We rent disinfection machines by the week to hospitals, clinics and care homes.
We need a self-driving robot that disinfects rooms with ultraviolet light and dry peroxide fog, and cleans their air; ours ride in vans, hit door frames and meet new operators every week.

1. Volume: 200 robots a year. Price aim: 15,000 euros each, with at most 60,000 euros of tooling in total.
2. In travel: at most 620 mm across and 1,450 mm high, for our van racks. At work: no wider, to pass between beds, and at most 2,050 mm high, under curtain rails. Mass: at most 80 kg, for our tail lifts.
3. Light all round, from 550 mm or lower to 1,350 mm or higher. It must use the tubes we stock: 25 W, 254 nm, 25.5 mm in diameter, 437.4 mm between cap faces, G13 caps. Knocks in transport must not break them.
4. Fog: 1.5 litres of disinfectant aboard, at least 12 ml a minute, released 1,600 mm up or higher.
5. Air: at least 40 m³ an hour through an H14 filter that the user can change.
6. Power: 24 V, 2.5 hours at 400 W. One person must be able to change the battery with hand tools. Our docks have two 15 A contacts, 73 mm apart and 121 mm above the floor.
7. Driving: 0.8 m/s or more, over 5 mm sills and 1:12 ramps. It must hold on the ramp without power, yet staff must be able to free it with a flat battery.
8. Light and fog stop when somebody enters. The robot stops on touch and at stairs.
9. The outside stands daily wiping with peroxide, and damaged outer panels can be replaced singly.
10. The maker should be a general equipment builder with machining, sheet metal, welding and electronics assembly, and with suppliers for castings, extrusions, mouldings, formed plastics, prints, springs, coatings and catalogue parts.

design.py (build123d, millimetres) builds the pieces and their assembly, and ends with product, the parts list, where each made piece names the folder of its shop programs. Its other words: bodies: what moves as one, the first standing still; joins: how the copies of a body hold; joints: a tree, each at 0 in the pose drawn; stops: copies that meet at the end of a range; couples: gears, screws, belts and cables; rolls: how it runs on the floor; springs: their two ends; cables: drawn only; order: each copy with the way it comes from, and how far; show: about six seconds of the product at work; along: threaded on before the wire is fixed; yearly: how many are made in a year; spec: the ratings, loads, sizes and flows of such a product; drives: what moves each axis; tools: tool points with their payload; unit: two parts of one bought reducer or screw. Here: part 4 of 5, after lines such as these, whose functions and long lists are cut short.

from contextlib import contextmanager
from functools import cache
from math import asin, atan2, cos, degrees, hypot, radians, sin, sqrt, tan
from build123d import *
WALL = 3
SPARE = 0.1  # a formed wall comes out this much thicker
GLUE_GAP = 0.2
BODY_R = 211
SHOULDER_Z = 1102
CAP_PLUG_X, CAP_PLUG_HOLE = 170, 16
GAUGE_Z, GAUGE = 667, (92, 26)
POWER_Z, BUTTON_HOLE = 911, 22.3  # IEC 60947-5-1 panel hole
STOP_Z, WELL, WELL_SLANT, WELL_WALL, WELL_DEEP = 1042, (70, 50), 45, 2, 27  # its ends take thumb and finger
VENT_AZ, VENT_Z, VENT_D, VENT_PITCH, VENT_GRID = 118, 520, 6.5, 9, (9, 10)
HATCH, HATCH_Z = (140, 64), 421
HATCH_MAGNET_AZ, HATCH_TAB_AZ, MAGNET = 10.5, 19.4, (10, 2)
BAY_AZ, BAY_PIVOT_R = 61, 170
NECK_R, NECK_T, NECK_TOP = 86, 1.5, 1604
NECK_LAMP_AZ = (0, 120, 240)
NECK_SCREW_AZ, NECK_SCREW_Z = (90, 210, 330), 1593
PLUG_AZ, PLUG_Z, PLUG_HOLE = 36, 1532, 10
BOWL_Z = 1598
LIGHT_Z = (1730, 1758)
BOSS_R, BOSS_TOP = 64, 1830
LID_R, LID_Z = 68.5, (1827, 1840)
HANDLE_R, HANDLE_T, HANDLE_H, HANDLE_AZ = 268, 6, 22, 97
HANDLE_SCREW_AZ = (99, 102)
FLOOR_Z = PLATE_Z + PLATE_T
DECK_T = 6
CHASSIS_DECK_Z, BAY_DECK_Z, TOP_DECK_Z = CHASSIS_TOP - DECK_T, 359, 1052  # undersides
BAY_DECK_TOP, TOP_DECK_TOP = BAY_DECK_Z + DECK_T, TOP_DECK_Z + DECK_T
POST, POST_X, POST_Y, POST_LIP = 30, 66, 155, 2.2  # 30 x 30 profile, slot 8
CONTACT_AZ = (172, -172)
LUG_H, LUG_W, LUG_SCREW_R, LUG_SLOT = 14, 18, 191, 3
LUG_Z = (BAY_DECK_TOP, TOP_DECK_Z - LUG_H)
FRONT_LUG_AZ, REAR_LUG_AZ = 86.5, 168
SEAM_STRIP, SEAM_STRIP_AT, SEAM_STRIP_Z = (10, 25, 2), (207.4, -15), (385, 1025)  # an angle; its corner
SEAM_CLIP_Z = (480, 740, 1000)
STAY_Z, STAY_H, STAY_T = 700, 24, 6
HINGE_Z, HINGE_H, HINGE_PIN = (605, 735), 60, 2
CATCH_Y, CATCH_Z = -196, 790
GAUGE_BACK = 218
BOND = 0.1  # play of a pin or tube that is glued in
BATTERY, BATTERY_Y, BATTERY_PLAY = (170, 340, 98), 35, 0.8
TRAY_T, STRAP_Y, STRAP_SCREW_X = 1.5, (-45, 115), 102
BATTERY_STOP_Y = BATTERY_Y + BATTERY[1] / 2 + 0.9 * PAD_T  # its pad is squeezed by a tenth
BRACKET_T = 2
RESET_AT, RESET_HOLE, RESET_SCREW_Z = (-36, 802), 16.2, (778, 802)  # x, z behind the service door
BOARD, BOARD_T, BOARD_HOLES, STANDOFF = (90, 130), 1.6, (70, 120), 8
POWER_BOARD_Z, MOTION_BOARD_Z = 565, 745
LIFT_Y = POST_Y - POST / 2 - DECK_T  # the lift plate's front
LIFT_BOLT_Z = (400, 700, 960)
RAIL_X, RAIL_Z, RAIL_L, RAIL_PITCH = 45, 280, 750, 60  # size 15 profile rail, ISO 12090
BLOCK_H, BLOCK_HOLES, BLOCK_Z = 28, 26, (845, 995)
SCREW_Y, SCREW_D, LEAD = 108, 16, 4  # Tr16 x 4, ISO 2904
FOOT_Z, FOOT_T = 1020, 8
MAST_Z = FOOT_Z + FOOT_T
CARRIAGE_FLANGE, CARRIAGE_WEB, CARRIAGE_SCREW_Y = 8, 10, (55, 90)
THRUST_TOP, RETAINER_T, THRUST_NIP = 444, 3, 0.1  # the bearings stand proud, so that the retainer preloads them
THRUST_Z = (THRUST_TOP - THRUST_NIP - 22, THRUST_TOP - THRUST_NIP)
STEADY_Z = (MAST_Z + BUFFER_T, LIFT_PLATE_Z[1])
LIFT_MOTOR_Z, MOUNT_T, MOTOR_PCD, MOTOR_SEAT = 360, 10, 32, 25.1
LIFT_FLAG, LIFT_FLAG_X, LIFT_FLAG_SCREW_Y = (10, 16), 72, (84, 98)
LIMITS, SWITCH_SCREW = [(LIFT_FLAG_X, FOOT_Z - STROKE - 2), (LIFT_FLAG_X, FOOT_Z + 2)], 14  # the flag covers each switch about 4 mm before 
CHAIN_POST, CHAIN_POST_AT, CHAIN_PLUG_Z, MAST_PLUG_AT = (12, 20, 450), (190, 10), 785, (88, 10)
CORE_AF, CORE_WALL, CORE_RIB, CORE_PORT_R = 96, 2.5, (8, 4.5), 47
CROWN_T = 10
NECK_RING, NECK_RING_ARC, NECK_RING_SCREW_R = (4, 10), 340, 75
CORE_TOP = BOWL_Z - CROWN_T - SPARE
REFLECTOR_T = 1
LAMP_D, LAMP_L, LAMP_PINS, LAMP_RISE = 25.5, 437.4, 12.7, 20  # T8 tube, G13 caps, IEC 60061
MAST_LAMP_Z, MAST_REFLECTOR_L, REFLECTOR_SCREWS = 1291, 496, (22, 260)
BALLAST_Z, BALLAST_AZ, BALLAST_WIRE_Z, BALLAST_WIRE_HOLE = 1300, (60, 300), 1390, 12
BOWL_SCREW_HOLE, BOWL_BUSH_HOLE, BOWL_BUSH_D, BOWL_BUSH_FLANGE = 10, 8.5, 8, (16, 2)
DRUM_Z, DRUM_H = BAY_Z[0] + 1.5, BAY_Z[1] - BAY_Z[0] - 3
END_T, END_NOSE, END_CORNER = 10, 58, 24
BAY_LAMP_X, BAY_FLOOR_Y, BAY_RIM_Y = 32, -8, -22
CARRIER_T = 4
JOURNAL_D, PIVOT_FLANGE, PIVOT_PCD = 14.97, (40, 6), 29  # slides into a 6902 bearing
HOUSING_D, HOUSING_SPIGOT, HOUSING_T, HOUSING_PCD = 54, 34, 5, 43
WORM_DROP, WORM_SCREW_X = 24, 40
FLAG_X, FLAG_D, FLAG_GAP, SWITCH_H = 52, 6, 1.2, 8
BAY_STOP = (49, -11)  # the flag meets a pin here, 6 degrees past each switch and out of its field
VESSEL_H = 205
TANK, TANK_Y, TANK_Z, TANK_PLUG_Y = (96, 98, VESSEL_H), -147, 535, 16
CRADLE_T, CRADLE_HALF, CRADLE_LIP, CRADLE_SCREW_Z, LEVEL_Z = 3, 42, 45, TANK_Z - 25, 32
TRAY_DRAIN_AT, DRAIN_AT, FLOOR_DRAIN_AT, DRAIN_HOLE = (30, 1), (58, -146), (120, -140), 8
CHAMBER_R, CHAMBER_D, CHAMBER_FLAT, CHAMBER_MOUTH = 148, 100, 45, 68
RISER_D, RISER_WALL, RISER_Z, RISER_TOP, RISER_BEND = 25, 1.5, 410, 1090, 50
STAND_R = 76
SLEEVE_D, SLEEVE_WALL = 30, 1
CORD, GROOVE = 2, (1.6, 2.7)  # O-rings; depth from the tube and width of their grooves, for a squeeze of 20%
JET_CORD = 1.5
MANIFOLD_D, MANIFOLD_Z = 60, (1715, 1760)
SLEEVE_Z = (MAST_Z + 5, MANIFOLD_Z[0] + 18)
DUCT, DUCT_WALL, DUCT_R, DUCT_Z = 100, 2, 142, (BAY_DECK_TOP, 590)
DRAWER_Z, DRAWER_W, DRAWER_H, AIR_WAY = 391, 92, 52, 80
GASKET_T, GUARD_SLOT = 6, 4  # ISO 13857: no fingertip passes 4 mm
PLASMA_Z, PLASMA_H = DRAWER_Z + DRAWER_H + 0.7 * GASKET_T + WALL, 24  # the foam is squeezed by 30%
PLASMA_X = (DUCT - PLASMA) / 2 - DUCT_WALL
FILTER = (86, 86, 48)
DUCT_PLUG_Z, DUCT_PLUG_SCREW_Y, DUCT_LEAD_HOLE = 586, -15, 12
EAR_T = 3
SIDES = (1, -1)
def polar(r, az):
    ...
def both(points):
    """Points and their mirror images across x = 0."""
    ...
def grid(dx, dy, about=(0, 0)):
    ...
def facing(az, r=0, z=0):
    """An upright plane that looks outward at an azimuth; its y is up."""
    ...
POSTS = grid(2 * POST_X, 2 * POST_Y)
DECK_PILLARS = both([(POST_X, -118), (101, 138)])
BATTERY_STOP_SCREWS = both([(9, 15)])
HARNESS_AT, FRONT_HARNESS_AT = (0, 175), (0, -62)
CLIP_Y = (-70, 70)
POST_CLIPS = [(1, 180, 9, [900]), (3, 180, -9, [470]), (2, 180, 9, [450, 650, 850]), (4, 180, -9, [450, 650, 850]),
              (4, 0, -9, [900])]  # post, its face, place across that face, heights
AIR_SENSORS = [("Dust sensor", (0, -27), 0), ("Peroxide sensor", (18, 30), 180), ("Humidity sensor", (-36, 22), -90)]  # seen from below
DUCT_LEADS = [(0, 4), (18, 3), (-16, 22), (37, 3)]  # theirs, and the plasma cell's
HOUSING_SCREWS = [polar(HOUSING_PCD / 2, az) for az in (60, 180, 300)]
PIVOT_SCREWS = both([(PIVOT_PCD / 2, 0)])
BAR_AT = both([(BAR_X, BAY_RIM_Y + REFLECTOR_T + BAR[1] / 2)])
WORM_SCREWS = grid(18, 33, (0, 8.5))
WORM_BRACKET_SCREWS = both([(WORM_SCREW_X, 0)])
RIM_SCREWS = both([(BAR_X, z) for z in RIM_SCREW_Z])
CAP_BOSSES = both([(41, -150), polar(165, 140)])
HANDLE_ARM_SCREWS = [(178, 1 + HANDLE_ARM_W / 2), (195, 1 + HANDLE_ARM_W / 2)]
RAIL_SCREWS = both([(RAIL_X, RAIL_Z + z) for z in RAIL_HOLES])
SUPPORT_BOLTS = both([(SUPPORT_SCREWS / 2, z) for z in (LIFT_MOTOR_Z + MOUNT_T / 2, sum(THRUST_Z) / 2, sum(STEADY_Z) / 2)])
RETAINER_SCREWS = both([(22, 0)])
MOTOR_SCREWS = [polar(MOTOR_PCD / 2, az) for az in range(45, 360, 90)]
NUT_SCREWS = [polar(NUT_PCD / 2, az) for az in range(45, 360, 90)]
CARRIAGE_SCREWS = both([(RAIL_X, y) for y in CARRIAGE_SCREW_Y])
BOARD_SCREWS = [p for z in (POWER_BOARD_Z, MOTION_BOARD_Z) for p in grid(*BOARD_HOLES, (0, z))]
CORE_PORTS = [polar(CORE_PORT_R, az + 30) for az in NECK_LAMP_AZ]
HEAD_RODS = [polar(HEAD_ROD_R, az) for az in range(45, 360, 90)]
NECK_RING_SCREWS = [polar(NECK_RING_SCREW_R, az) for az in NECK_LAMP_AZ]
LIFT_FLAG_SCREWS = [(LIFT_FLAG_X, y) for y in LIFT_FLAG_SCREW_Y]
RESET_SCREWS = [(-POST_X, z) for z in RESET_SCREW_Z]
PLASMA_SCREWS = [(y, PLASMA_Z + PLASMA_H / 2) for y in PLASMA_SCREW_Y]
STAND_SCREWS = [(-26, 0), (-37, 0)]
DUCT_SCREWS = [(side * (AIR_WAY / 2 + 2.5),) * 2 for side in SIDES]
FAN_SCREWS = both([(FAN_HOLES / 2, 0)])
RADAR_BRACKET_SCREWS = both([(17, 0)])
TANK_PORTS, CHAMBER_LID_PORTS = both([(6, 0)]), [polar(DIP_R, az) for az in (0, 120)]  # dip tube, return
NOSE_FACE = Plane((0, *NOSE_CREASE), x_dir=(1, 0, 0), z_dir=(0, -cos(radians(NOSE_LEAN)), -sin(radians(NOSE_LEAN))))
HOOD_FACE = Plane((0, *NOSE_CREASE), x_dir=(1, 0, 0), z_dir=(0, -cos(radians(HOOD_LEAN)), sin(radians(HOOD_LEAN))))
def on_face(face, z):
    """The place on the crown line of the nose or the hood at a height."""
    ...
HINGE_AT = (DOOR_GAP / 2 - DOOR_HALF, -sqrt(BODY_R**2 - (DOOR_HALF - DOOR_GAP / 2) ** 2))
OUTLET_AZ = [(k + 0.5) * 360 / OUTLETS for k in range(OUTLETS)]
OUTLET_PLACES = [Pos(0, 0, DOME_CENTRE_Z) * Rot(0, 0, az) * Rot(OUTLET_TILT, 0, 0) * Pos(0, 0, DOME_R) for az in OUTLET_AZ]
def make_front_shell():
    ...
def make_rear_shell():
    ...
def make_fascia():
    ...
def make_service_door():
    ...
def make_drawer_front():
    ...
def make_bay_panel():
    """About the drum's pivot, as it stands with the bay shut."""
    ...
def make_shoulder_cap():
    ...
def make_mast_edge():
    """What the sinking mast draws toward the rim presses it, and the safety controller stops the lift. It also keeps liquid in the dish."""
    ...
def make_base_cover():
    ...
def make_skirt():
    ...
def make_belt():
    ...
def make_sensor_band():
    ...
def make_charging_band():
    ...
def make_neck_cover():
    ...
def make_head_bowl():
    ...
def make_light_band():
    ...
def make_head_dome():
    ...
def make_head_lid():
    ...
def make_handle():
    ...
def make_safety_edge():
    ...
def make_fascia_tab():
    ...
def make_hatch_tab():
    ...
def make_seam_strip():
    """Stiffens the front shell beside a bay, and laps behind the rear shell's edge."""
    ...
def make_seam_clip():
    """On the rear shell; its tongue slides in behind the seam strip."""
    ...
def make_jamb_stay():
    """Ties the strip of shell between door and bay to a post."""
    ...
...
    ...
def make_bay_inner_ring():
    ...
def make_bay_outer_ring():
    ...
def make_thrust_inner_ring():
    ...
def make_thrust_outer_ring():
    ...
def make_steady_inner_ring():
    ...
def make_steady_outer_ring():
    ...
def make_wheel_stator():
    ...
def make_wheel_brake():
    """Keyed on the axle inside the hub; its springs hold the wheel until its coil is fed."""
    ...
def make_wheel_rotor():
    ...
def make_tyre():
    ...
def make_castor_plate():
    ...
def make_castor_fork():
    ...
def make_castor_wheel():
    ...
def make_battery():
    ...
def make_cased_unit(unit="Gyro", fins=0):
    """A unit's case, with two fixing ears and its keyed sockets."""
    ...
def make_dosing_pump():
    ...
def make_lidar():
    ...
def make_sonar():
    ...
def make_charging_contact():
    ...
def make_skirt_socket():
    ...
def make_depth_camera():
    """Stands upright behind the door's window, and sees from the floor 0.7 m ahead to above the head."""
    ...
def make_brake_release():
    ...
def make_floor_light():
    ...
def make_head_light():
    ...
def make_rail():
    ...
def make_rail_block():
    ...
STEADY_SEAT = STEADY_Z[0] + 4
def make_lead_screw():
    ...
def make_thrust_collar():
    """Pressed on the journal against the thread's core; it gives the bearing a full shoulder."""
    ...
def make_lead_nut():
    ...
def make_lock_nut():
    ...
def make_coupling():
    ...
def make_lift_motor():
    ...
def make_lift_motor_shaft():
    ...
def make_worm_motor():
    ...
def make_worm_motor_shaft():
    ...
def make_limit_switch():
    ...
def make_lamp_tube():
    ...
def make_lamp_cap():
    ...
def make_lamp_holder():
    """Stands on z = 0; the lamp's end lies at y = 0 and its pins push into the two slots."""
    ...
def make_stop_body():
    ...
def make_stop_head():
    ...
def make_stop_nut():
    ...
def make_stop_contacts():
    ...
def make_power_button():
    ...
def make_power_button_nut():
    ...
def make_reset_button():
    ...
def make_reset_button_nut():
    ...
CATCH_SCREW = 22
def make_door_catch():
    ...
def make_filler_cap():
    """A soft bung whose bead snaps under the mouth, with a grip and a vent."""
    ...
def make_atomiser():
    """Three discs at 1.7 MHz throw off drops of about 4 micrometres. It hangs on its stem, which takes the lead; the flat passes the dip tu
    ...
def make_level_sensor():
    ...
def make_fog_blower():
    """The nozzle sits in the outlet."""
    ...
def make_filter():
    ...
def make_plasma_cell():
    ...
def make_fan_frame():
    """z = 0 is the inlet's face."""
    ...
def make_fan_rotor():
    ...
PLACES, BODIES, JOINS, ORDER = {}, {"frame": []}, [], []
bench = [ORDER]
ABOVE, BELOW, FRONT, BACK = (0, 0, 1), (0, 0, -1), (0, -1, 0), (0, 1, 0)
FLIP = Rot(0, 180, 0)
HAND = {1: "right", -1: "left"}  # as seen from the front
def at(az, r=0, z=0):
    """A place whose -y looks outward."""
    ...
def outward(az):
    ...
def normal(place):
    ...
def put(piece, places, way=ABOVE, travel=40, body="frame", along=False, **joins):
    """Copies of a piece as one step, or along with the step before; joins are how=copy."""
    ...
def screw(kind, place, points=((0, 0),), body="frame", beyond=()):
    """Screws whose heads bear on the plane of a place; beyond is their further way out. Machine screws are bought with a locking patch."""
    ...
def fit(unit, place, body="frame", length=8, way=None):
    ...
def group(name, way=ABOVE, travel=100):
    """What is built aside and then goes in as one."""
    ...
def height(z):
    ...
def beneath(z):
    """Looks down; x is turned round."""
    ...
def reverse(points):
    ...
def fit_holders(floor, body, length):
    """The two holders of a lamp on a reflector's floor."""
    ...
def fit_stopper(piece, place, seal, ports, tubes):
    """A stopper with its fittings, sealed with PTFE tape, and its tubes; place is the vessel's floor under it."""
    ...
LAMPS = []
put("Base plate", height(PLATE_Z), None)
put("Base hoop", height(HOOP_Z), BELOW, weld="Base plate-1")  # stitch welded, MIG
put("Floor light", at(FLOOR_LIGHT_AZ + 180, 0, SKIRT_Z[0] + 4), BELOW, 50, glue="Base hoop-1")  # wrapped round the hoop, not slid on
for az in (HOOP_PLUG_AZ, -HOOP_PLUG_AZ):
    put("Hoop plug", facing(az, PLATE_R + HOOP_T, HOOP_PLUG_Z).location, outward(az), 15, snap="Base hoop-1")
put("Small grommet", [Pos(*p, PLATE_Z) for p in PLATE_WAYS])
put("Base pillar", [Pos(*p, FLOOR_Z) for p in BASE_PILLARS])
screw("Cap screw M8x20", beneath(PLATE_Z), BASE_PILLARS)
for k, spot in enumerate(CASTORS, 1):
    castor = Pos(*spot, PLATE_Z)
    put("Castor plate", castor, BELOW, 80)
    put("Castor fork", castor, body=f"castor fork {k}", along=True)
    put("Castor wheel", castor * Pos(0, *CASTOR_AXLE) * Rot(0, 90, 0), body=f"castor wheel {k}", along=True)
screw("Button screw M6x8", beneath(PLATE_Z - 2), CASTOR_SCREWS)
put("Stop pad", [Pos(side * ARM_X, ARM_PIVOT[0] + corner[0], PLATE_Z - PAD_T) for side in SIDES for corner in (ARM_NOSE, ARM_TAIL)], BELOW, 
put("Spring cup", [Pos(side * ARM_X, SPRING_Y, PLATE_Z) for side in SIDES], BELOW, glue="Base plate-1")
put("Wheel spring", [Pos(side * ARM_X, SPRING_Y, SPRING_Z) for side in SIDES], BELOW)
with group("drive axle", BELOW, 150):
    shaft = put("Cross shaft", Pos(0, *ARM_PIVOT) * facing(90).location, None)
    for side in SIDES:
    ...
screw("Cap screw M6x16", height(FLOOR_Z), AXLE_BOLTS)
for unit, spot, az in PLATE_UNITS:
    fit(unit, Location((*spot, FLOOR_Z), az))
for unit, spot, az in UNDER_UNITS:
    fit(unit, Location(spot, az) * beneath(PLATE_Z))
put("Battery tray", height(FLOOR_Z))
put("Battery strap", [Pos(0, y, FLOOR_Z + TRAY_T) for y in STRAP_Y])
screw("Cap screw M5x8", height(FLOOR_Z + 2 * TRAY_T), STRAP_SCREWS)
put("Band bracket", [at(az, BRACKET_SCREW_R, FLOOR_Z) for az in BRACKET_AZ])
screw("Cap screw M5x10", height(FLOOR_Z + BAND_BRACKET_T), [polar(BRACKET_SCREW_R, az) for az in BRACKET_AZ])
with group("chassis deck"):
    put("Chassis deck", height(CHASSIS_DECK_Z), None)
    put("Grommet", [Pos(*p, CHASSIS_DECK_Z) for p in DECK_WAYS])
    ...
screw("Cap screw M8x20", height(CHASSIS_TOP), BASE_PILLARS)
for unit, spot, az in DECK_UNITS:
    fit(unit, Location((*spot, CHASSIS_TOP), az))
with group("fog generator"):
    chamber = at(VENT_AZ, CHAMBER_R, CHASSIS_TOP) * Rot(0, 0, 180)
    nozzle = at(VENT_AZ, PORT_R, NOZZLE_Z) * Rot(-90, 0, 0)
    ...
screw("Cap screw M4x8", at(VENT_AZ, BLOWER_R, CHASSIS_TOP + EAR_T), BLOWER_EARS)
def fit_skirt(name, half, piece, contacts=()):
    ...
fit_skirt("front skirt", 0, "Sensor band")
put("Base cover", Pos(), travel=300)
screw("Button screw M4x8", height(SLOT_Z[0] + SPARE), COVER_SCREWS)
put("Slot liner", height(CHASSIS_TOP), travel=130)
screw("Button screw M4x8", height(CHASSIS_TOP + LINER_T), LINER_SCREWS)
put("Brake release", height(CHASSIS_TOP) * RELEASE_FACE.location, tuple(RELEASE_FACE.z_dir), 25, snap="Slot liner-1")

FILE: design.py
# Bay deck with posts and bay drives
with group("bay deck"):
    put("Bay deck", height(BAY_DECK_Z), None)
    put("Grommet", [Pos(*p, BAY_DECK_Z) for p in (HARNESS_AT, FRONT_HARNESS_AT)])
    put("Post", [Pos(*p, BAY_DECK_TOP) for p in POSTS])
    screw("Cap screw M8x20", beneath(BAY_DECK_Z), POSTS)
    for k, az, x, heights in POST_CLIPS:
        put("Cable clip", [Pos(POSTS[k - 1]) * facing(az, POST / 2, z).location * Pos(x, 0) for z in heights], outward(az), 15, glue=f"Post-{k}")
    put("Chain post", Pos(*CHAIN_POST_AT, BAY_DECK_TOP))
    screw("Cap screw M6x16", Pos(CHAIN_POST_AT) * beneath(BAY_DECK_Z))
    fit("Chain plug", Pos(CHAIN_POST_AT) * facing(-90, CHAIN_POST[0] / 2, CHAIN_PLUG_Z).location * Rot(0, 0, 90))
    with group("drip tray"):
        tray = Pos(0, TANK_Y, BAY_DECK_TOP)
        put("Drip tray", tray, None, glue="Bay deck-1")
        put("Drain spigot", tray * Pos(TRAY_DRAIN_AT) * beneath(WALL), BELOW, snap="Drip tray-1")
    for side in SIDES:
        bay, drum = at(side * BAY_AZ, BAY_PIVOT_R), f"{HAND[side]} drum"
        put("Limit switch", [bay * Pos(x, 0, BAY_DECK_TOP) for x in (FLAG_X, -FLAG_X)])
        screw("Cap screw M3x8", bay * height(BAY_DECK_TOP + 3), both([(FLAG_X, SWITCH_SCREW)]))
        put("Stop pin", [bay * Pos(*p, BAY_DECK_Z) for p in both([BAY_STOP])], glue="Bay deck-1")
        housing = put("Bearing housing", bay * height(BAY_DECK_TOP))
        screw("Cap screw M4x10", bay * height(BAY_DECK_TOP + HOUSING_T), HOUSING_SCREWS)
        put("Bay outer ring", bay * height(BAY_DECK_TOP + HOUSING_T - 7), glue=housing)
        put("Bay inner ring", bay * height(BAY_DECK_TOP + HOUSING_T - 7), body=drum, along=True)
        with group(f"{HAND[side]} bay drive", BELOW):
            put("Worm bracket", bay * beneath(BAY_DECK_Z), None)
            put("Worm motor", bay * height(BAY_DECK_Z - WORM_DROP), BELOW)
            put("Worm motor shaft", bay * height(BAY_DECK_Z - WORM_DROP), body=drum, along=True)
            screw("Button screw M3x6", bay * height(BAY_DECK_Z - WORM_DROP + BRACKET_T), WORM_SCREWS)
        screw("Cap screw M4x8", bay * beneath(BAY_DECK_Z - BRACKET_T), WORM_BRACKET_SCREWS)
    duct = at(-VENT_AZ, DUCT_R)
    with group("air cleaner"):
        put("Air duct", duct * height(DUCT_Z[0]), None)
        put("Duct seat", duct * height(DUCT_Z[0]), BELOW, glue="Air duct-1")
        with group("plasma cell", travel=150):
            put("Plasma cell", duct * Pos(PLASMA_X, 0, PLASMA_Z), None)
            put("Finger guard", duct * Pos(PLASMA_X, 0, PLASMA_Z - WALL), BELOW, glue="Plasma cell-1")
            put("Filter gasket", duct * height(PLASMA_Z - WALL - GASKET_T), BELOW, glue="Finger guard-1")
        screw("Button screw M3x8", duct * facing(90, DUCT / 2).location, PLASMA_SCREWS)
        plug = duct * beneath(DUCT_PLUG_Z)
        with group("air sensors"):
            put("Duct plug", plug, None)
            put("Lead seal", [plug * Pos(p) * beneath(DECK_T) for p in DUCT_LEADS], snap="Duct plug-1")
            for unit, spot, az in AIR_SENSORS:
                fit(unit, plug * Location((*spot, DECK_T), az))
        for side in SIDES:
            screw("Button screw M3x8", duct * facing(side * 90, DUCT / 2).location, [(side * DUCT_PLUG_SCREW_Y, DUCT_PLUG_Z - DECK_T / 2)])
        put("Vent collar", duct * facing(0, DUCT / 2, VENT_Z).location, outward(-VENT_AZ), glue="Air duct-1")
    fan = duct * beneath(BAY_DECK_Z)
    screw("Tapping screw 3.5x13", fan, reverse(DUCT_SCREWS))
    put("Fan frame", fan, BELOW)
    put("Fan rotor", fan, body="fan rotor", along=True)
    screw("Cap screw M4x8", fan * height(EAR_T), FAN_SCREWS)
screw("Cap screw M8x20", height(BAY_DECK_TOP), DECK_PILLARS)
put("Chamber collar", at(VENT_AZ, CHAMBER_R, BAY_DECK_TOP), travel=100, glue="Bay deck-1")
with group("riser", outward(VENT_AZ + 180), 15):
    put("Riser", at(VENT_AZ, 0, RISER_Z), None, press="Chamber seal-2")
    stand = at(VENT_AZ, STAND_R, BAY_DECK_TOP)
    with group("riser stand", outward(VENT_AZ)):
        put("Riser stand", stand, None)
        put("Chamber seal", stand * facing(180, 5 - WALL, RISER_Z - BAY_DECK_TOP).location, outward(VENT_AZ + 180), snap="Riser stand-1", press="Riser-1")
screw("Cap screw M4x12", stand * height(6), STAND_SCREWS)

# Lift
lift, spindle = facing(0, -LIFT_Y).location, Pos(0, SCREW_Y)
for z in LIFT_BOLT_Z:
    put("Slot nut", [lift * Pos(x, z, -DECK_T) for x in (POST_X, -POST_X)], travel=TOP_DECK_Z + 10 - z)
with group("lift", travel=870):
    put("Lift plate", lift * height(-DECK_T), None)
    put("Rail", [lift * Pos(side * RAIL_X, RAIL_Z) for side in SIDES], FRONT)
    screw("Cap screw M4x16", lift * height(10), RAIL_SCREWS)
    for z in BLOCK_Z:
        put("Rail block", [lift * Pos(side * RAIL_X, z) for side in SIDES], travel=230, body="mast")
    put("Limit switch", [lift * Location(p, 180) for p in LIMITS], FRONT)
    screw("Cap screw M3x8", lift * Pos(0, -SWITCH_SCREW, 3), LIMITS)
    with group("lead screw", FRONT):
        put("Thrust block", spindle * height(THRUST_Z[0]), None)
        put("Thrust outer ring", spindle * height(THRUST_TOP - 16))
        put("Thrust inner ring", spindle * height(THRUST_TOP - 16), body="lead screw", along=True)
        put("Bearing retainer", spindle * height(THRUST_TOP))
        screw("Button screw M4x10", spindle * height(THRUST_TOP + RETAINER_T), RETAINER_SCREWS)
        put("Lift buffer", spindle * height(THRUST_TOP + RETAINER_T), glue="Bearing retainer-1")
        put("Lead screw", spindle * height(THRUST_TOP), travel=70, body="lead screw")
        put("Thrust collar", spindle * height(THRUST_TOP), body="lead screw", along=True)
        put("Lock nut", spindle * height(THRUST_TOP - 16), BELOW, 45, "lead screw")
        put("Coupling", spindle * height(LIFT_MOTOR_Z + MOUNT_T + 2), BELOW, body="lead screw", clamp=["Lead screw-1", "Lift motor shaft-1"])
    screw("Cap screw M5x16", lift * beneath(-DECK_T), SUPPORT_BOLTS[2:4])
    with group("lift motor", BELOW, 30):
        put("Motor mount", spindle * height(LIFT_MOTOR_Z), None)
        put("Lift motor", spindle * height(LIFT_MOTOR_Z), BELOW)
        put("Lift motor shaft", spindle * height(LIFT_MOTOR_Z), body="lead screw", along=True)
        screw("Cap screw M4x16", spindle * height(LIFT_MOTOR_Z + MOUNT_T), MOTOR_SCREWS)
    screw("Cap screw M5x16", lift * beneath(-DECK_T), SUPPORT_BOLTS[:2])
    put("Carriage", [Pos(side * RAIL_X, LIFT_Y - BLOCK_H, FOOT_Z) for side in SIDES], FRONT, body="mast")
    screw("Cap screw M4x12", lift * height(BLOCK_H + CARRIAGE_FLANGE), both([p for z in BLOCK_Z for p in grid(BLOCK_HOLES, BLOCK_HOLES, (RAIL_X, z))]), "mast")
    put("Lead nut", spindle * height(FOOT_Z), travel=70, body="mast")  # screwed on
    put("Mast foot", height(FOOT_Z), body="mast")
    screw("Cap screw M5x20", height(MAST_Z), CARRIAGE_SCREWS, "mast")
    screw("Cap screw M5x16", spindle * beneath(FOOT_Z - 10), NUT_SCREWS, "mast", [(0, 0, -40), (0, -220, 0)])
    put("Gland", height(MAST_Z), body="mast")
    put("Gland shim", height(MAST_Z + CIRCLIP_TOP - 0.05), BELOW, body="mast")
    put("Circlip", height(MAST_Z + CIRCLIP_Z + 0.05), BELOW, body="mast", snap="Gland-1")
    put("Riser ring", height(MAST_Z + GLAND_RING_Z + GROOVE[1] / 2), body="mast")
    fit("Chain plug", Pos(MAST_PLUG_AT) * beneath(FOOT_Z), "mast")
    put("Lift flag", Pos(LIFT_FLAG_X, 0, MAST_Z), body="mast")
    screw("Cap screw M3x8", height(MAST_Z + BRACKET_T), LIFT_FLAG_SCREWS, "mast")
    put("Neck ring", height(MAST_Z), body="mast")
    screw("Cap screw M4x10", height(MAST_Z + NECK_RING[0]), NECK_RING_SCREWS, "mast")
    with group("steady", travel=30):
        put("Steady block", spindle * height(STEADY_Z[0]), None)
        put("Lift buffer", spindle * height(MAST_Z), BELOW, glue="Steady block-1")
    screw("Cap screw M5x16", lift * beneath(-DECK_T), SUPPORT_BOLTS[4:])
    put("Steady outer ring", spindle * height(STEADY_SEAT))
    put("Steady inner ring", spindle * height(STEADY_SEAT), body="lead screw", along=True, press="Lead screw-1")
for side in SIDES:
    screw("Button screw M6x14", lift, [(side * POST_X, z) for z in LIFT_BOLT_Z], beyond=[(side * 19, 0, 0), (0, 0, 700)])
put("Standoff", [lift * beneath(-DECK_T) * Pos(p) for p in BOARD_SCREWS], BACK)
for name, z in (("Power board", POWER_BOARD_Z), ("Motion board", MOTION_BOARD_Z)):
    put(name, lift * beneath(-DECK_T - STANDOFF) * Pos(0, z), BACK)
screw("Cap screw M3x6", lift * beneath(-DECK_T - STANDOFF - BOARD_T), BOARD_SCREWS)

# Reservoir, door catch and top deck
tank = Pos(0, TANK_Y, TANK_Z)
post_fronts = facing(0, POST_Y + POST / 2).location
catch = post_fronts * Pos(POST_X, CATCH_Z)
for z in (CRADLE_SCREW_Z, STAY_Z):
    put("Slot nut", [post_fronts * Pos(p) for p in both([(POST_X, z)])], travel=TOP_DECK_Z + 10 - z)
put("Slot nut", catch * Pos(0, -CATCH_SCREW), travel=300)
with group("cradle", FRONT, 110):
    put("Cradle", tank, None)
    fit("Dosing pump", tank * beneath(-CRADLE_T), length=6)
    put("Sensor bridge", tank * facing(180, CRADLE_END, LEVEL_Z).location, BACK, glue="Cradle-1")
    put("Level sensor", tank * facing(180, TANK[1] / 2, LEVEL_Z).location, FRONT, glue="Sensor bridge-1")
screw("Button screw M6x10", post_fronts * height(CRADLE_T), both([(POST_X, CRADLE_SCREW_Z)]))
put("Jamb stay", [height(STAY_Z), beneath(STAY_Z)], FRONT)
screw("Button screw M6x14", post_fronts * height(STAY_T), both([(POST_X, STAY_Z)]))
put("Door catch", catch, FRONT)
screw("Button screw M6x10", catch * Pos(0, -CATCH_SCREW, 3))
with group("reservoir", [[0, 0, CRADLE_LIP + 1], [0, -130, 0]]):  # it is filled in place, through the open door
    put("Reservoir", tank, None, rests="Cradle-1")
    seal = put("Chamber seal", tank * Pos(0, TANK_PLUG_Y, VESSEL_H - WALL), snap="Reservoir-1")
    with group("tank plug", travel=VESSEL_H + 10):
        fit_stopper("Tank plug", tank * Pos(0, TANK_PLUG_Y), seal, TANK_PORTS, ["Dip tube"])
    put("Filler cap", tank * FILLER, normal(FILLER), snap="Reservoir-1")
for spot in RESET_SCREWS:
    put("Slot nut", post_fronts * Pos(spot), travel=300)
with group("reset button", FRONT):
    put("Reset plate", post_fronts, None)
    put("Reset button", post_fronts * Pos(*RESET_AT, BRACKET_T), FRONT)
    put("Reset button nut", post_fronts * Pos(RESET_AT) * FLIP, BACK)
screw("Button screw M6x10", post_fronts * height(BRACKET_T), RESET_SCREWS)
put("Top deck", height(TOP_DECK_Z), travel=60)
screw("Cap screw M8x20", height(TOP_DECK_TOP), POSTS)
put("Grommet", Pos(*HARNESS_AT, TOP_DECK_Z))
put("Cable clip", [Pos(*p, TOP_DECK_TOP) for p in both([(95, 100)])], glue="Top deck-1")
put("Wire saddle", [Pos(-95, y) * beneath(TOP_DECK_Z) for y in CLIP_Y], BELOW, glue="Top deck-1")
put("Handle arm", [height(TOP_DECK_Z - HANDLE_H / 2), beneath(TOP_DECK_Z - HANDLE_H / 2)], BELOW, 20)
screw("Cap screw M6x20", height(TOP_DECK_TOP), both(HANDLE_ARM_SCREWS))


def screw_lugs(az):
    spots = both([polar(LUG_SCREW_R, az)])
    screw("Cap screw M4x20", height(LUG_Z[0] + LUG_H), spots, beyond=[(0, 0, 500), (0, 280, 0)])
    screw("Cap screw M4x20", beneath(LUG_Z[1]), spots, beyond=[(0, 0, -20), (0, 280, 0)])


def lugs(az):
    return [at(side * az, LUG_SCREW_R, z) for side in SIDES for z in LUG_Z]


def fit_lugs(name, az, way=None):
    for k, place in enumerate(lugs(az), 1):
        with group(f"{name} lug {k}", way or tuple(-Plane(place).y_dir), 40):
            lug = put("Shell lug", place, None)
            mouth = place * facing(0, BODY_R - WALL - LUG_SCREW_R - BOND, LUG_H / 2).location
            put("Lug insert", mouth, normal(mouth), press=lug)  # set in hot
    screw_lugs(az)


fit_lugs("rear", REAR_LUG_AZ, BACK)

# Bay drums
for k, side in enumerate(SIDES, 1):
    bay, drum, out = at(side * BAY_AZ, BAY_PIVOT_R), f"{HAND[side]} drum", outward(side * BAY_AZ)
    middle = bay * height(DRUM_Z + DRUM_H / 2)
    floor = middle * facing(0, -BAY_FLOOR_Y).location
    with group(drum, [[0, 0, 35], [*polar(150, side * BAY_AZ), 0]]):
        put("Bay bar", [middle * Pos(p) for p in BAR_AT], None, body=drum)
        plates = []
        for end, pivot in ((bay * height(DRUM_Z), "Lower pivot"), (bay * beneath(DRUM_Z + DRUM_H), "Upper pivot")):
            plates.append(put("End plate", end, normal(end * FLIP), body=drum))
            screw("Cap screw M4x16", end * beneath(4), BAR_AT, drum)
            put(pivot, end * FLIP, normal(end * FLIP), body=drum)
            screw("Cap screw M4x16", end * height(END_T), PIVOT_SCREWS, drum)
            for seat in panel_seats(BODY_R - WALL - BOND):
                put("Lug insert", end * seat, normal(end * seat), body=drum, press=plates[-1])
        put("Flag pin", bay * Pos(side * FLAG_X, 0, BAY_DECK_TOP + SWITCH_H + FLAG_GAP), BELOW, body=drum, glue=plates[0])
        put("Bay reflector", middle, out, body=drum)
        screw("Button screw M3x6", middle * facing(0, -BAY_RIM_Y).location, RIM_SCREWS, drum)
        put("Lamp carrier", floor * beneath(-REFLECTOR_T), normal(floor * FLIP), 50, drum)
        for x in (BAY_LAMP_X, -BAY_LAMP_X):
            fit_holders(floor * Pos(x, 0), drum, 6)
        fit("Ballast", floor * beneath(-REFLECTOR_T - CARRIER_T) * Rot(0, 0, 90), drum, 6)
        put("Bay panel", bay * height(DRUM_Z) * Rot(0, 0, 180), normal(floor * FLIP), body=drum)
        for end in PLACES["End plate"][-2:]:
            for seat in panel_seats(BODY_R + SPARE):
                screw("Button screw M4x10", end * seat, body=drum)
    JOINS.append([f"Bay inner ring-{k}", f"Lower pivot-{k}", "glue"])  # a retaining compound that can be drawn apart
    put("Set screw", bay * facing(0, JOURNAL_D / 2, SET_SCREW_Z).location, out, 10, drum)
    housing = put("Bearing housing", bay * height(TOP_DECK_TOP))
    screw("Cap screw M4x10", bay * height(TOP_DECK_TOP + HOUSING_T), HOUSING_SCREWS)
    put("Bay outer ring", bay * height(TOP_DECK_TOP + HOUSING_T - 7), glue=housing)
    put("Bay inner ring", bay * height(TOP_DECK_TOP + HOUSING_T - 7), body=drum, along=True)

# Mast
put("Sleeve", height(SLEEVE_Z[0]), travel=70, body="mast", glue="Gland-1")
with group("mast core", travel=720):
    put("Mast core", height(MAST_Z), None, body="mast")
    for az in NECK_LAMP_AZ:
        put("Mast reflector", at(az, CORE_AF / 2, MAST_LAMP_Z), outward(az), body="mast")
        floor = facing(az, CORE_AF / 2 + REFLECTOR_T, MAST_LAMP_Z).location
        screw("Button screw M3x6", floor, grid(*REFLECTOR_SCREWS), "mast")
        fit_holders(floor, "mast", 8)
    for az, ballast in zip(BALLAST_AZ, ("Ballast", "Single ballast")):
        fit(ballast, facing(az, CORE_AF / 2, BALLAST_Z).location * Rot(0, 0, 90), "mast")
screw("Cap screw M5x20", beneath(FOOT_Z), reverse(CORE_PORTS), "mast", [(0, 0, -20), (10, -280, 0)])
put("Neck cover", Pos(), travel=720, body="mast")
put("Mast crown", height(CORE_TOP), travel=160, body="mast")
screw("Cap screw M5x20", height(CORE_TOP + CROWN_T), CORE_PORTS, "mast")
for az in NECK_SCREW_AZ:
    screw("Black screw M4x8", facing(az, NECK_R, NECK_SCREW_Z).location, body="mast")
for az in [lamp + side * PLUG_AZ for lamp in NECK_LAMP_AZ for side in SIDES]:
    put("Hole plug", facing(az, NECK_R, PLUG_Z).location, outward(az), 15, "mast", snap="Neck cover-1")
put("Wiper", height(TOP_DECK_TOP), travel=700, glue="Top deck-1")
with group("shoulder cap", travel=700):
    put("Shoulder cap", Pos(), None)
    put("Cap boss", [Pos(*p, TOP_DECK_TOP) for p in CAP_BOSSES], BELOW, glue="Shoulder cap-1")
    put("Mast edge", height(SPARE), glue="Shoulder cap-1")
    put("Cap plug", [Pos(side * CAP_PLUG_X, 0, SHOULDER_Z + 2 * SPARE) for side in SIDES], snap="Shoulder cap-1")
screw("Tapping screw 3.5x13", beneath(TOP_DECK_Z), CAP_BOSSES)

# Head
put("Head bowl", Pos(), travel=150, body="mast")
put("Stud", [Pos(*p, CORE_TOP + 26) for p in HEAD_RODS], body="mast")
put("Bowl bush", [Pos(*p, BOWL_Z + WALL) for p in HEAD_RODS], body="mast")
put("Head rod", [Pos(*p, BOWL_Z + WALL + BOWL_BUSH_FLANGE[1]) for p in HEAD_RODS], body="mast")
with group("manifold", travel=120):
    put("Manifold", height(MANIFOLD_Z[0]), None, body="mast")
    put("Sleeve ring", height(MANIFOLD_Z[0] + MANIFOLD_RING_Z + GROOVE[1] / 2), BELOW, body="mast")
    put("Grub screw", facing(0, SLEEVE_D / 2 + 12, MANIFOLD_Z[0] + GRUB_Z).location, FRONT, 20, "mast")  # tightened on the sleeve
    for az, place in zip(OUTLET_AZ, OUTLET_PLACES):
        put("Jet tube", place * height(-JET_GAP), outward(az), 20, "mast", glue="Manifold-1")
with group("radars"):
    put("Radar bracket", height(MANIFOLD_Z[1]), None, body="mast")
    for place in RADAR_PLACES:
        fit("Presence radar", height(MANIFOLD_Z[1]) * place, "mast", 6)
screw("Cap screw M3x8", height(MANIFOLD_Z[1] + BRACKET_T), RADAR_BRACKET_SCREWS, "mast")
put("Light band", height(LIGHT_Z[0] + SPARE), body="mast", glue="Head bowl-1")
put("Head light", height(sum(LIGHT_Z) / 2), body="mast", glue="Light band-1")
put("Head dome", Pos(), travel=80, body="mast")
screw("Cap screw M5x16", height(BOSS_TOP + SPARE), HEAD_RODS, "mast")
lid_screws = bench[-1][-1]["put"]
for k, place in enumerate(OUTLET_PLACES, 1):  # the outlets pull out by hand, which frees the dome
    eye = put("Outlet grommet", place * height(-WALL), normal(place), body="mast", snap="Head dome-1")
    with group(f"outlet {k}", normal(place), 40):
        outlet = put("Outlet", place * height(3 * SPARE), None, body="mast", press=eye)
        put("Jet ring", place * height(3 * SPARE + JET_RING_SEAT[1] - JET_CORD / 2), normal(place * FLIP), body="mast", press=outlet)
with group("lid"):
    put("Head lid", height(SPARE), None, body="mast")
    for spot, head in zip(HEAD_RODS, lid_screws):
        put("Lid magnet", Pos(*spot, LID_Z[1] + SPARE - WALL - MAGNET[1]), BELOW, body="mast", glue="Head lid-1", magnet=head)

# Body shells. The front one is set to even gaps round the drums; then its lugs are drawn out against it in their slots by its screws, and tightened.
fit_lugs("front", FRONT_LUG_AZ)
with group("front shell", FRONT, 280):
    put("Front shell", Pos(), None, glue=["Jamb stay-1", "Jamb stay-2"])  # the stays are unscrewed through the open door
    put("Fascia", Pos(), FRONT)
    put("Fascia tab", [height(POWER_Z), beneath(POWER_Z)], BACK, glue=["Front shell-1", "Fascia-1"])
    with group("door", FRONT):
        put("Service door", Pos(), None, body="door")
        put("Gauge bezel", Pos(0, GLUE_GAP), BACK, body="door", glue="Service door-1")
        put("Gauge pane", facing(0, GAUGE_BACK - WALL - GLUE_GAP, GAUGE_Z).location, BACK, body="door", glue="Gauge bezel-1")
        put("Depth camera", facing(0, GAUGE_BACK - WALL - GLUE_GAP, GAUGE_Z).location, BACK, body="door", glue="Gauge pane-1")  # the pane passes infrared
        put("Strike pad", Pos(), BACK, body="door", glue="Service door-1")
        put("Strike plate", Pos(POST_X, 0) * facing(0, -CATCH_Y, CATCH_Z).location, BACK, body="door", glue="Strike pad-1")
    for k, z in enumerate(HINGE_Z, 1):
        with group(f"door hinge {k}", BACK):
            hinge = Pos(*HINGE_AT, z)
            leaf = put("Fixed leaf", hinge, None, glue="Front shell-1")
            put("Door leaf", hinge, (1, 0, 0), body="door", glue="Service door-1")
            put("Hinge pin", hinge, travel=HINGE_H + 5, glue=leaf)
    well, button = on_face(HOOD_FACE, STOP_Z), on_face(NOSE_FACE, POWER_Z)
    stop = well * height(-WELL_DEEP)
    put("Stop well", well, normal(well), glue="Front shell-1")
    put("Stop body", stop, normal(well), 50)
    put("Stop head", stop, body="stop head", along=True)
    put("Stop nut", stop * height(-2), normal(well * FLIP))
    put("Stop contacts", stop, normal(well * FLIP))
    put("Power button", button, normal(button))
    put("Power button nut", button * height(-WALL - 0.37) * Rot(0, 0, 30), normal(button * FLIP))
for side in SIDES:
    screw("Button screw M4x10", facing(side * FRONT_LUG_AZ, BODY_R + SPARE).location, [(0, z + LUG_H / 2) for z in LUG_Z])
for side, place in zip(SIDES, (beneath(SEAM_STRIP_Z[1]), height(SEAM_STRIP_Z[0]))):
    put("Seam strip", Pos(side * SEAM_STRIP_AT[0], SEAM_STRIP_AT[1]) * place, [(0, 20, 0), (side * 80, 0, 0)], glue="Front shell-1")
with group("rear shell", BACK, 280):
    put("Rear shell", Pos(), None)
    put("Seam clip", [place(z) for place in (height, beneath) for z in SEAM_CLIP_Z], FRONT, glue="Rear shell-1")
    blank = put("Drawer front", at(VENT_AZ, 0, HATCH_Z), outward(VENT_AZ))  # the same panel closes the right hatch
    put("Hatch tab", [at(VENT_AZ + side * HATCH_TAB_AZ, 0, HATCH_Z) for side in SIDES], outward(VENT_AZ + 180), glue=["Rear shell-1", blank])
for side in SIDES:
    screw("Button screw M4x10", facing(side * REAR_LUG_AZ, BODY_R + SPARE).location, [(0, z + LUG_H / 2) for z in LUG_Z])
put("Handle", height(TOP_DECK_Z - HANDLE_H), BACK, 60)
for az in [side * az for side in SIDES for az in HANDLE_SCREW_AZ]:
    screw("Button screw M5x16", facing(az, HANDLE_R, TOP_DECK_Z - HANDLE_H / 2).location)
with group("filter drawer", outward(-VENT_AZ), 130):
    put("Filter drawer", duct * height(DRAWER_Z), None, body="drawer")
    seats = [facing(side * HATCH_MAGNET_AZ - VENT_AZ, MAGNET_R - MAGNET[1], HATCH_Z).location for side in SIDES]
    magnets = [put("Lid magnet", place * height(-MAGNET[1]), normal(place), body="drawer", glue="Filter drawer-1") for place in seats]
    with group("drawer front", outward(-VENT_AZ)):
        front = put("Drawer front", at(-VENT_AZ, 0, HATCH_Z), None, body="drawer")
        for place, mate in zip(seats, magnets):
            put("Lid magnet", place, normal(place * FLIP), body="drawer", glue=front, magnet=mate)
    put("Filter", duct * height(DRAWER_Z + DRAWER_H - FILTER[2]), travel=60, body="drawer", rests="Filter drawer-1")

# Ramps and lamps
for k, end in enumerate(PLACES["End plate"]):
    side = SIDES[k // 2]
    put("Bay ramp", end, outward(side * BAY_AZ), 60, f"{HAND[side]} drum", glue=f"Bay reflector-{k // 2 + 1}")  # it comes out with the reflector
for floor, body, holders in LAMPS:
    axis = floor * height(LAMP_RISE) * Rot(-90, 0, 0)
    way = [(4, 45), (60, 0)] if body == "mast" else [(60, 0)]  # outward and up
    put("Lamp tube", axis, [tuple(Plane(floor).z_dir * out + (0, 0, up)) for out, up in way], body=body)
    if body == "mast":  # set into its lower holder, then swung into the upper one
        bench[-1][-1]["turn"] = {"at": tuple((floor * Pos(0, -LAMP_L / 2 - 7, LAMP_RISE + LAMP_D / 2)).position), "axis": tuple(Plane(floor).x_dir), "angle": 5}
    for end, holder in zip((axis, axis * FLIP), holders):
        put("Lamp cap", end * height(LAMP_L / 2), body=body, along=True, clamp=holder)

# The battery goes in last, and comes out first
put("Battery", Pos(0, BATTERY_Y, FLOOR_Z + TRAY_T), BACK, 420)
backstop = Pos(0, BATTERY_STOP_Y, FLOOR_Z)
with group("battery stop", BACK):
    put("Battery stop", backstop, None)
    put("Stop pad", backstop * facing(0, 0, 18).location, FRONT, glue="Battery stop-1")
screw("Cap screw M5x8", backstop * height(BRACKET_T), BATTERY_STOP_SCREWS, beyond=[(0, 80, 0)])
fit_skirt("rear skirt", 180, "Charging band", CONTACT_AZ)


def copies(piece, shape):
    return [place * shape for place in PLACES[piece]]


if __name__ == "__main__":
    assembly = Compound(children=[
        *copies("Base plate", make_base_plate()),  # Base plate
        *copies("Base hoop", make_base_hoop()),  # Base hoop
        *copies("Floor light", make_floor_light()),  # Floor light
        *copies("Hoop plug", make_hoop_plug()),  # Hoop plug
        *copies("Small grommet", make_small_grommet()),  # Small grommet
        *copies("Castor plate", make_castor_plate()),  # Castor plate
        *copies("Castor fork", make_castor_fork()),  # Castor fork
        *copies("Castor wheel", make_castor_wheel()),  # Castor wheel
        *copies("Button screw M6x8", make_button_screw(6, 8)),  # Button screw M6x8
        *copies("Pivot block", make_pivot_block()),  # Pivot block
        *copies("Cap screw M6x16", make_cap_screw(6, 16)),  # Cap screw M6x16
        *copies("Stop pad", make_stop_pad()),  # Stop pad
        *copies("Spring cup", make_spring_cup()),  # Spring cup
        *copies("Cross shaft", make_cross_shaft()),  # Cross shaft
        *copies("Cross pin", make_cross_pin()),  # Cross pin
        *copies("Swing arm", make_swing_arm()),  # Swing arm
        *copies("Arm bush", make_arm_bush()),  # Arm bush
        *copies("Arm shim", make_arm_shim()),  # Arm shim

        *copies("Arm circlip", make_arm_circlip()),  # Arm circlip
        *copies("Wheel stator", make_wheel_stator()),  # Wheel stator
        *copies("Wheel brake", make_wheel_brake()),  # Wheel brake
        *copies("Wheel rotor", make_wheel_rotor()),  # Wheel rotor
        *copies("Tyre", make_tyre()),  # Tyre
        *copies("Axle clamp", make_axle_clamp()),  # Axle clamp
        *copies("Wheel spring", make_wheel_spring()),  # Wheel spring
        *copies("Converter", make_cased_unit("Converter", fins=9)),  # Converter
        *copies("Cap screw M4x8", make_cap_screw(4, 8)),  # Cap screw M4x8
        *copies("Contactor", make_cased_unit("Contactor")),  # Contactor
        *copies("Main fuse", make_cased_unit("Main fuse")),  # Main fuse
        *copies("Drop sensor", make_cased_unit("Drop sensor")),  # Drop sensor
        *copies("Cap screw M3x8", make_cap_screw(3, 8)),  # Cap screw M3x8
        *copies("Battery tray", make_battery_tray()),  # Battery tray
        *copies("Battery strap", make_battery_strap()),  # Battery strap
        *copies("Cap screw M5x8", make_cap_screw(5, 8)),  # Cap screw M5x8
        *copies("Band bracket", make_band_bracket()),  # Band bracket
        *copies("Cap screw M5x10", make_cap_screw(5, 10)),  # Cap screw M5x10
        *copies("Base pillar", make_base_pillar()),  # Base pillar
        *copies("Cap screw M8x20", make_cap_screw(8, 20)),  # Cap screw M8x20
        *copies("Chassis deck", make_chassis_deck()),  # Chassis deck
        *copies("Grommet", make_grommet()),  # Grommet
        *copies("Cable clip", make_cable_clip()),  # Cable clip
        *copies("Wire saddle", make_wire_saddle()),  # Wire saddle
        *copies("Deck pillar", make_deck_pillar()),  # Deck pillar
        *copies("Safety controller", make_cased_unit("Safety controller")),  # Safety controller
        *copies("Skirt junction", make_cased_unit("Skirt junction")),  # Skirt junction
        *copies("Brake reserve", make_cased_unit("Brake reserve")),  # Brake reserve
        *copies("Brake relay", make_cased_unit("Brake relay")),  # Brake relay
        *copies("Lidar bracket", make_lidar_bracket()),  # Lidar bracket
        *copies("Lidar", make_lidar()),  # Lidar
        *copies("Cap screw M3x6", make_cap_screw(3, 6)),  # Cap screw M3x6
        *copies("Computer", make_cased_unit("Computer", fins=12)),  # Computer
        *copies("Wheel driver", make_cased_unit("Wheel driver", fins=14)),  # Wheel driver
        *copies("Radio", make_cased_unit("Radio")),  # Radio
        *copies("Speaker", make_cased_unit("Speaker")),  # Speaker
        *copies("Gyro", make_cased_unit("Gyro")),  # Gyro
        *copies("Dust sensor", make_cased_unit("Dust sensor")),  # Dust sensor
        *copies("Peroxide sensor", make_cased_unit("Peroxide sensor")),  # Peroxide sensor
        *copies("Humidity sensor", make_cased_unit("Humidity sensor")),  # Humidity sensor
        *copies("Control fuse", make_cased_unit("Control fuse")),  # Control fuse
        *copies("Charge guard", make_cased_unit("Charge guard")),  # Charge guard
        *copies("Fog chamber", make_fog_chamber()),  # Fog chamber
        *copies("Chamber seal", make_chamber_seal()),  # Chamber seal
        *copies("Lid seal", make_lid_seal()),  # Lid seal
        *copies("Chamber lid", make_chamber_lid()),  # Chamber lid
        *copies("Dip tube", make_dip_tube()),  # Dip tube
        *copies("Level tube", make_level_tube()),  # Level tube
        *copies("Atomiser", make_atomiser()),  # Atomiser
        *copies("Drain spigot", make_drain_spigot()),  # Drain spigot
        *copies("Fog nozzle", make_fog_nozzle()),  # Fog nozzle
        *copies("Hose nipple", make_hose_nipple()),  # Hose nipple
        *copies("Fog blower", make_fog_blower()),  # Fog blower
        *copies("Sensor band", make_sensor_band()),  # Sensor band
        *copies("Skirt", make_skirt()),  # Skirt
        *copies("Belt", make_belt()),  # Belt
        *copies("Safety edge", make_safety_edge()),  # Safety edge
        *copies("Sonar", make_sonar()),  # Sonar
        *copies("Black screw M4x8", make_button_screw(4, 8)),  # Black screw M4x8
        *copies("Base cover", make_base_cover()),  # Base cover
        *copies("Button screw M4x8", make_button_screw(4, 8)),  # Button screw M4x8
        *copies("Slot liner", make_slot_liner()),  # Slot liner
        *copies("Brake release", make_brake_release()),  # Brake release
        *copies("Bay deck", make_bay_deck()),  # Bay deck
        *copies("Post", make_post()),  # Post
        *copies("Chain post", make_chain_post()),  # Chain post
        *copies("Chain plug", make_cased_unit("Chain plug")),  # Chain plug
        *copies("Drip tray", make_drip_tray()),  # Drip tray
        *copies("Limit switch", make_limit_switch()),  # Limit switch
        *copies("Stop pin", make_stop_pin()),  # Stop pin
        *copies("Bearing housing", make_bearing_housing()),  # Bearing housing
        *copies("Cap screw M4x10", make_cap_screw(4, 10)),  # Cap screw M4x10
        *copies("Bay outer ring", make_bay_outer_ring()),  # Bay outer ring
        *copies("Bay inner ring", make_bay_inner_ring()),  # Bay inner ring
        *copies("Worm bracket", make_worm_bracket()),  # Worm bracket
        *copies("Worm motor", make_worm_motor()),  # Worm motor
        *copies("Worm motor shaft", make_worm_motor_shaft()),  # Worm motor shaft
        *copies("Button screw M3x6", make_button_screw(3, 6)),  # Button screw M3x6
        *copies("Air duct", make_air_duct()),  # Air duct
        *copies("Duct seat", make_duct_seat()),  # Duct seat
        *copies("Plasma cell", make_plasma_cell()),  # Plasma cell
        *copies("Finger guard", make_finger_guard()),  # Finger guard
        *copies("Filter gasket", make_filter_gasket()),  # Filter gasket
        *copies("Button screw M3x8", make_button_screw(3, 8)),  # Button screw M3x8
        *copies("Fan frame", make_fan_frame()),  # Fan frame
        *copies("Fan rotor", make_fan_rotor()),  # Fan rotor
        *copies("Vent collar", make_vent_collar()),  # Vent collar
        *copies("Lead seal", make_lead_seal()),  # Lead seal
        *copies("Duct plug", make_duct_plug()),  # Duct plug
        *copies("Tapping screw 3.5x13", make_tapping_screw(3.5, 13)),  # Tapping screw 3.5x13
        *copies("Chamber collar", make_chamber_collar()),  # Chamber collar
        *copies("Riser", make_riser()),  # Riser
        *copies("Riser stand", make_riser_stand()),  # Riser stand
        *copies("Cap screw M4x12", make_cap_screw(4, 12)),  # Cap screw M4x12
        *copies("Slot nut", make_slot_nut()),  # Slot nut
        *copies("Lift plate", make_lift_plate()),  # Lift plate
        *copies("Rail", make_rail()),  # Rail
        *copies("Cap screw M4x16", make_cap_screw(4, 16)),  # Cap screw M4x16
        *copies("Rail block", make_rail_block()),  # Rail block
        *copies("Thrust block", make_thrust_block()),  # Thrust block
        *copies("Thrust outer ring", make_thrust_outer_ring()),  # Thrust outer ring
        *copies("Thrust inner ring", make_thrust_inner_ring()),  # Thrust inner ring
        *copies("Bearing retainer", make_bearing_retainer()),  # Bearing retainer
        *copies("Button screw M4x10", make_button_screw(4, 10)),  # Button screw M4x10
        *copies("Lift buffer", make_lift_buffer()),  # Lift buffer
        *copies("Lead screw", make_lead_screw()),  # Lead screw
        *copies("Thrust collar", make_thrust_collar()),  # Thrust collar
        *copies("Lock nut", make_lock_nut()),  # Lock nut
        *copies("Coupling", make_coupling()),  # Coupling
        *copies("Cap screw M5x16", make_cap_screw(5, 16)),  # Cap screw M5x16
        *copies("Motor mount", make_motor_mount()),  # Motor mount
        *copies("Lift motor", make_lift_motor()),  # Lift motor
        *copies("Lift motor shaft", make_lift_motor_shaft()),  # Lift motor shaft
        *copies("Carriage", make_carriage()),  # Carriage
        *copies("Lead nut", make_lead_nut()),  # Lead nut
        *copies("Mast foot", make_mast_foot()),  # Mast foot
        *copies("Cap screw M5x20", make_cap_screw(5, 20)),  # Cap screw M5x20
        *copies("Gland", make_gland()),  # Gland
        *copies("Gland shim", make_gland_shim()),  # Gland shim
        *copies("Circlip", make_circlip()),  # Circlip
        *copies("Riser ring", make_riser_ring()),  # Riser ring
        *copies("Lift flag", make_lift_flag()),  # Lift flag
        *copies("Neck ring", make_neck_ring()),  # Neck ring
        *copies("Steady block", make_steady_block()),  # Steady block
        *copies("Steady outer ring", make_steady_outer_ring()),  # Steady outer ring
        *copies("Steady inner ring", make_steady_inner_ring()),  # Steady inner ring
        *copies("Button screw M6x14", make_button_screw(6, 14)),  # Button screw M6x14
        *copies("Standoff", make_standoff()),  # Standoff
        *copies("Power board", make_power_board()),  # Power board
        *copies("Motion board", make_motion_board()),  # Motion board
        *copies("Cradle", make_cradle()),  # Cradle
        *copies("Button screw M6x10", make_button_screw(6, 10)),  # Button screw M6x10
        *copies("Dosing pump", make_dosing_pump()),  # Dosing pump
        *copies("Sensor bridge", make_sensor_bridge()),  # Sensor bridge
        *copies("Jamb stay", make_jamb_stay()),  # Jamb stay
        *copies("Level sensor", make_level_sensor()),  # Level sensor
        *copies("Door catch", make_door_catch()),  # Door catch
        *copies("Reservoir", make_reservoir()),  # Reservoir
        *copies("Tank plug", make_tank_plug()),  # Tank plug
        *copies("Filler cap", make_filler_cap()),  # Filler cap
        *copies("Reset plate", make_reset_plate()),  # Reset plate
        *copies("Reset button", make_reset_button()),  # Reset button
        *copies("Reset button nut", make_reset_button_nut()),  # Reset button nut
        *copies("Top deck", make_top_deck()),  # Top deck
        *copies("Handle arm", make_handle_arm()),  # Handle arm
        *copies("Cap screw M6x20", make_cap_screw(6, 20)),  # Cap screw M6x20
        *copies("Shell lug", make_shell_lug()),  # Shell lug
        *copies("Lug insert", make_lug_insert()),  # Lug insert
        *copies("Cap screw M4x20", make_cap_screw(4, 20)),  # Cap screw M4x20
        *copies("Bay bar", make_bay_bar()),  # Bay bar
        *copies("End plate", make_end_plate()),  # End plate
        *copies("Lower pivot", make_lower_pivot()),  # Lower pivot
        *copies("Upper pivot", make_upper_pivot()),  # Upper pivot
        *copies("Flag pin", make_flag_pin()),  # Flag pin
        *copies("Bay reflector", make_bay_reflector()),  # Bay reflector
        *copies("Lamp carrier", make_lamp_carrier()),  # Lamp carrier
        *copies("Lamp holder", make_lamp_holder()),  # Lamp holder
        *copies("Ballast", make_cased_unit("Ballast")),  # Ballast
        *copies("Bay panel", make_bay_panel()),  # Bay panel
        *copies("Set screw", make_set_screw()),  # Set screw
        *copies("Sleeve", make_sleeve()),  # Sleeve
        *copies("Mast core", make_mast_core()),  # Mast core
        *copies("Mast reflector", make_mast_reflector()),  # Mast reflector
        *copies("Single ballast", make_cased_unit("Single ballast")),  # Single ballast
        *copies("Mast crown", make_mast_crown()),  # Mast crown
        *copies("Neck cover", make_neck_cover()),  # Neck cover
        *copies("Hole plug", make_hole_plug()),  # Hole plug
        *copies("Wiper", make_wiper()),  # Wiper
        *copies("Shoulder cap", make_shoulder_cap()),  # Shoulder cap
        *copies("Cap boss", make_cap_boss()),  # Cap boss
        *copies("Mast edge", make_mast_edge()),  # Mast edge
        *copies("Cap plug", make_cap_plug()),  # Cap plug
        *copies("Head bowl", make_head_bowl()),  # Head bowl
        *copies("Stud", make_stud()),  # Stud
        *copies("Bowl bush", make_bowl_bush()),  # Bowl bush
        *copies("Head rod", make_head_rod()),  # Head rod
        *copies("Manifold", make_manifold()),  # Manifold
        *copies("Sleeve ring", make_sleeve_ring()),  # Sleeve ring
        *copies("Grub screw", make_grub_screw()),  # Grub screw
        *copies("Jet tube", make_jet_tube()),  # Jet tube
        *copies("Radar bracket", make_radar_bracket()),  # Radar bracket
        *copies("Presence radar", make_cased_unit("Presence radar")),  # Presence radar
        *copies("Light band", make_light_band()),  # Light band
        *copies("Head light", make_head_light()),  # Head light
        *copies("Head dome", make_head_dome()),  # Head dome
        *copies("Outlet grommet", make_outlet_grommet()),  # Outlet grommet
        *copies("Outlet", make_outlet()),  # Outlet
        *copies("Jet ring", make_jet_ring()),  # Jet ring
        *copies("Head lid", make_head_lid()),  # Head lid
        *copies("Lid magnet", make_lid_magnet()),  # Lid magnet
        *copies("Front shell", make_front_shell()),  # Front shell
        *copies("Fascia", make_fascia()),  # Fascia
        *copies("Fascia tab", make_fascia_tab()),  # Fascia tab
        *copies("Service door", make_service_door()),  # Service door
        *copies("Gauge bezel", make_gauge_bezel()),  # Gauge bezel
        *copies("Gauge pane", make_gauge_pane()),  # Gauge pane
        *copies("Depth camera", make_depth_camera()),  # Depth camera
        *copies("Strike pad", make_strike_pad()),  # Strike pad
        *copies("Strike plate", make_strike_plate()),  # Strike plate
        *copies("Fixed leaf", make_fixed_leaf()),  # Fixed leaf
        *copies("Door leaf", make_door_leaf()),  # Door leaf
        *copies("Hinge pin", make_hinge_pin()),  # Hinge pin
        *copies("Stop well", make_stop_well()),  # Stop well
        *copies("Stop body", make_stop_body()),  # Stop body
        *copies("Stop head", make_stop_head()),  # Stop head
        *copies("Stop nut", make_stop_nut()),  # Stop nut
        *copies("Stop contacts", make_stop_contacts()),  # Stop contacts
        *copies("Power button", make_power_button()),  # Power button
        *copies("Power button nut", make_power_button_nut()),  # Power button nut
        *copies("Seam strip", make_seam_strip()),  # Seam strip
        *copies("Rear shell", make_rear_shell()),  # Rear shell
        *copies("Seam clip", make_seam_clip()),  # Seam clip
        *copies("Hatch tab", make_hatch_tab()),  # Hatch tab
        *copies("Handle", make_handle()),  # Handle
        *copies("Button screw M5x16", make_button_screw(5, 16)),  # Button screw M5x16
        *copies("Filter drawer", make_filter_drawer()),  # Filter drawer
        *copies("Drawer front", make_drawer_front()),  # Drawer front
        *copies("Filter", make_filter()),  # Filter
        *copies("Bay ramp", make_bay_ramp()),  # Bay ramp
        *copies("Lamp tube", make_lamp_tube()),  # Lamp tube
        *copies("Lamp cap", make_lamp_cap()),  # Lamp cap
        *copies("Battery", make_battery()),  # Battery
        *copies("Battery stop", make_battery_stop()),  # Battery stop
        *copies("Charging band", make_charging_band()),  # Charging band
        *copies("Charging contact", make_charging_contact()),  # Charging contact
        *copies("Contact nut", make_contact_nut()),  # Contact nut
        *copies("Ring terminal", make_ring_terminal()),  # Ring terminal
        *copies("Lock washer", make_lock_washer()),  # Lock washer
        *copies("Skirt socket", make_skirt_socket()),  # Skirt socket
    ])


WHITE, GREY, BLACK = "#eceeee plastic", "#7f8887 plastic", "#17191b plastic"
ALU, PROFILE, SHEET_ALU, STEEL = "aluminium 6061-T6", "aluminium 6063-T6", "aluminium 5052-H32", "mild steel S235"
MADE = {
    ("ASA", WHITE): ["Front shell", "Rear shell", "Shoulder cap", "Base cover", "Skirt", "Belt", "Drawer front", "Bay panel", "Head bowl", "Head dome", "Head lid",
                     "Outlet", "Stop well", "Shell lug", "Cap boss", "End plate", "Bay ramp", "Filter drawer"],
    ("ASA", GREY): ["Fascia", "Service door", "Strike pad", "Gauge bezel", "Riser stand", "Duct seat", "Vent collar", "Jamb stay", "Seam clip", "Hatch tab", "Neck ring"],
    ("ASA", BLACK): ["Sensor band", "Charging band", "Finger guard", "Sensor bridge"],
    ("PA12", GREY): ["Fixed leaf", "Door leaf", "Fascia tab"],
    ("PETG", GREY): ["Drip tray"],
    ("acrylic", "#b4bcc2 plastic"): ["Light band"],
    ("acrylic", "#10181c plastic"): ["Gauge pane"],
    ("HDPE", "#e4e2d6 plastic"): ["Reservoir"],
    ("PP", "#e4e2d6 plastic"): ["Fog chamber"],
    ("PVC", GREY): ["Manifold", "Gland", "Tank plug", "Chamber lid"],
    ("foam", "black rubber"): ["Filter gasket"],
    ("silicone", "grey rubber"): ["Wiper"],
    ("rubber EPDM", "black rubber"): ["Stop pad", "Lift buffer", "Chamber collar"],
    (ALU, "aluminium"): ["Chassis deck", "Bay deck", "Top deck", "Swing arm", "Pivot block", "Lift plate", "Thrust block", "Steady block", "Motor mount", "Mast foot",
                         "Mast crown", "Head rod", "Bay bar", "Lamp carrier", "Bearing housing", "Chain post", "Handle arm", "Duct plug", "Spring cup", "Bowl bush"],
    (PROFILE, "aluminium"): ["Base pillar", "Deck pillar", "Post", "Carriage", "Mast core", "Air duct", "Seam strip"],
    (SHEET_ALU, "aluminium"): ["Handle", "Mast reflector", "Bay reflector"],
    (SHEET_ALU, "#eceeee paint"): ["Neck cover"],
    (SHEET_ALU, "black paint"): ["Slot liner"],
    (STEEL, "black paint"): ["Base plate", "Base hoop"],
    (STEEL, "zinc steel"): ["Axle clamp", "Battery tray", "Battery strap", "Battery stop", "Band bracket", "Lidar bracket", "Bearing retainer", "Worm bracket", "Radar bracket",
                            "Lift flag", "Reset plate"],
    ("steel C45", "zinc steel"): ["Cross shaft"],
    ("stainless steel 430", "stainless steel"): ["Strike plate"],
    ("stainless steel 303", "stainless steel"): ["Lower pivot", "Upper pivot"],
    ("stainless steel 304", "stainless steel"): ["Cradle"],
    ("stainless steel 316", "stainless steel"): ["Fog nozzle", "Riser", "Sleeve", "Jet tube", "Dip tube", "Level tube"],
    ("spring steel", "blackened steel"): ["Wheel spring"],
    ("FR4", "green plastic"): ["Power board", "Motion board"],
}
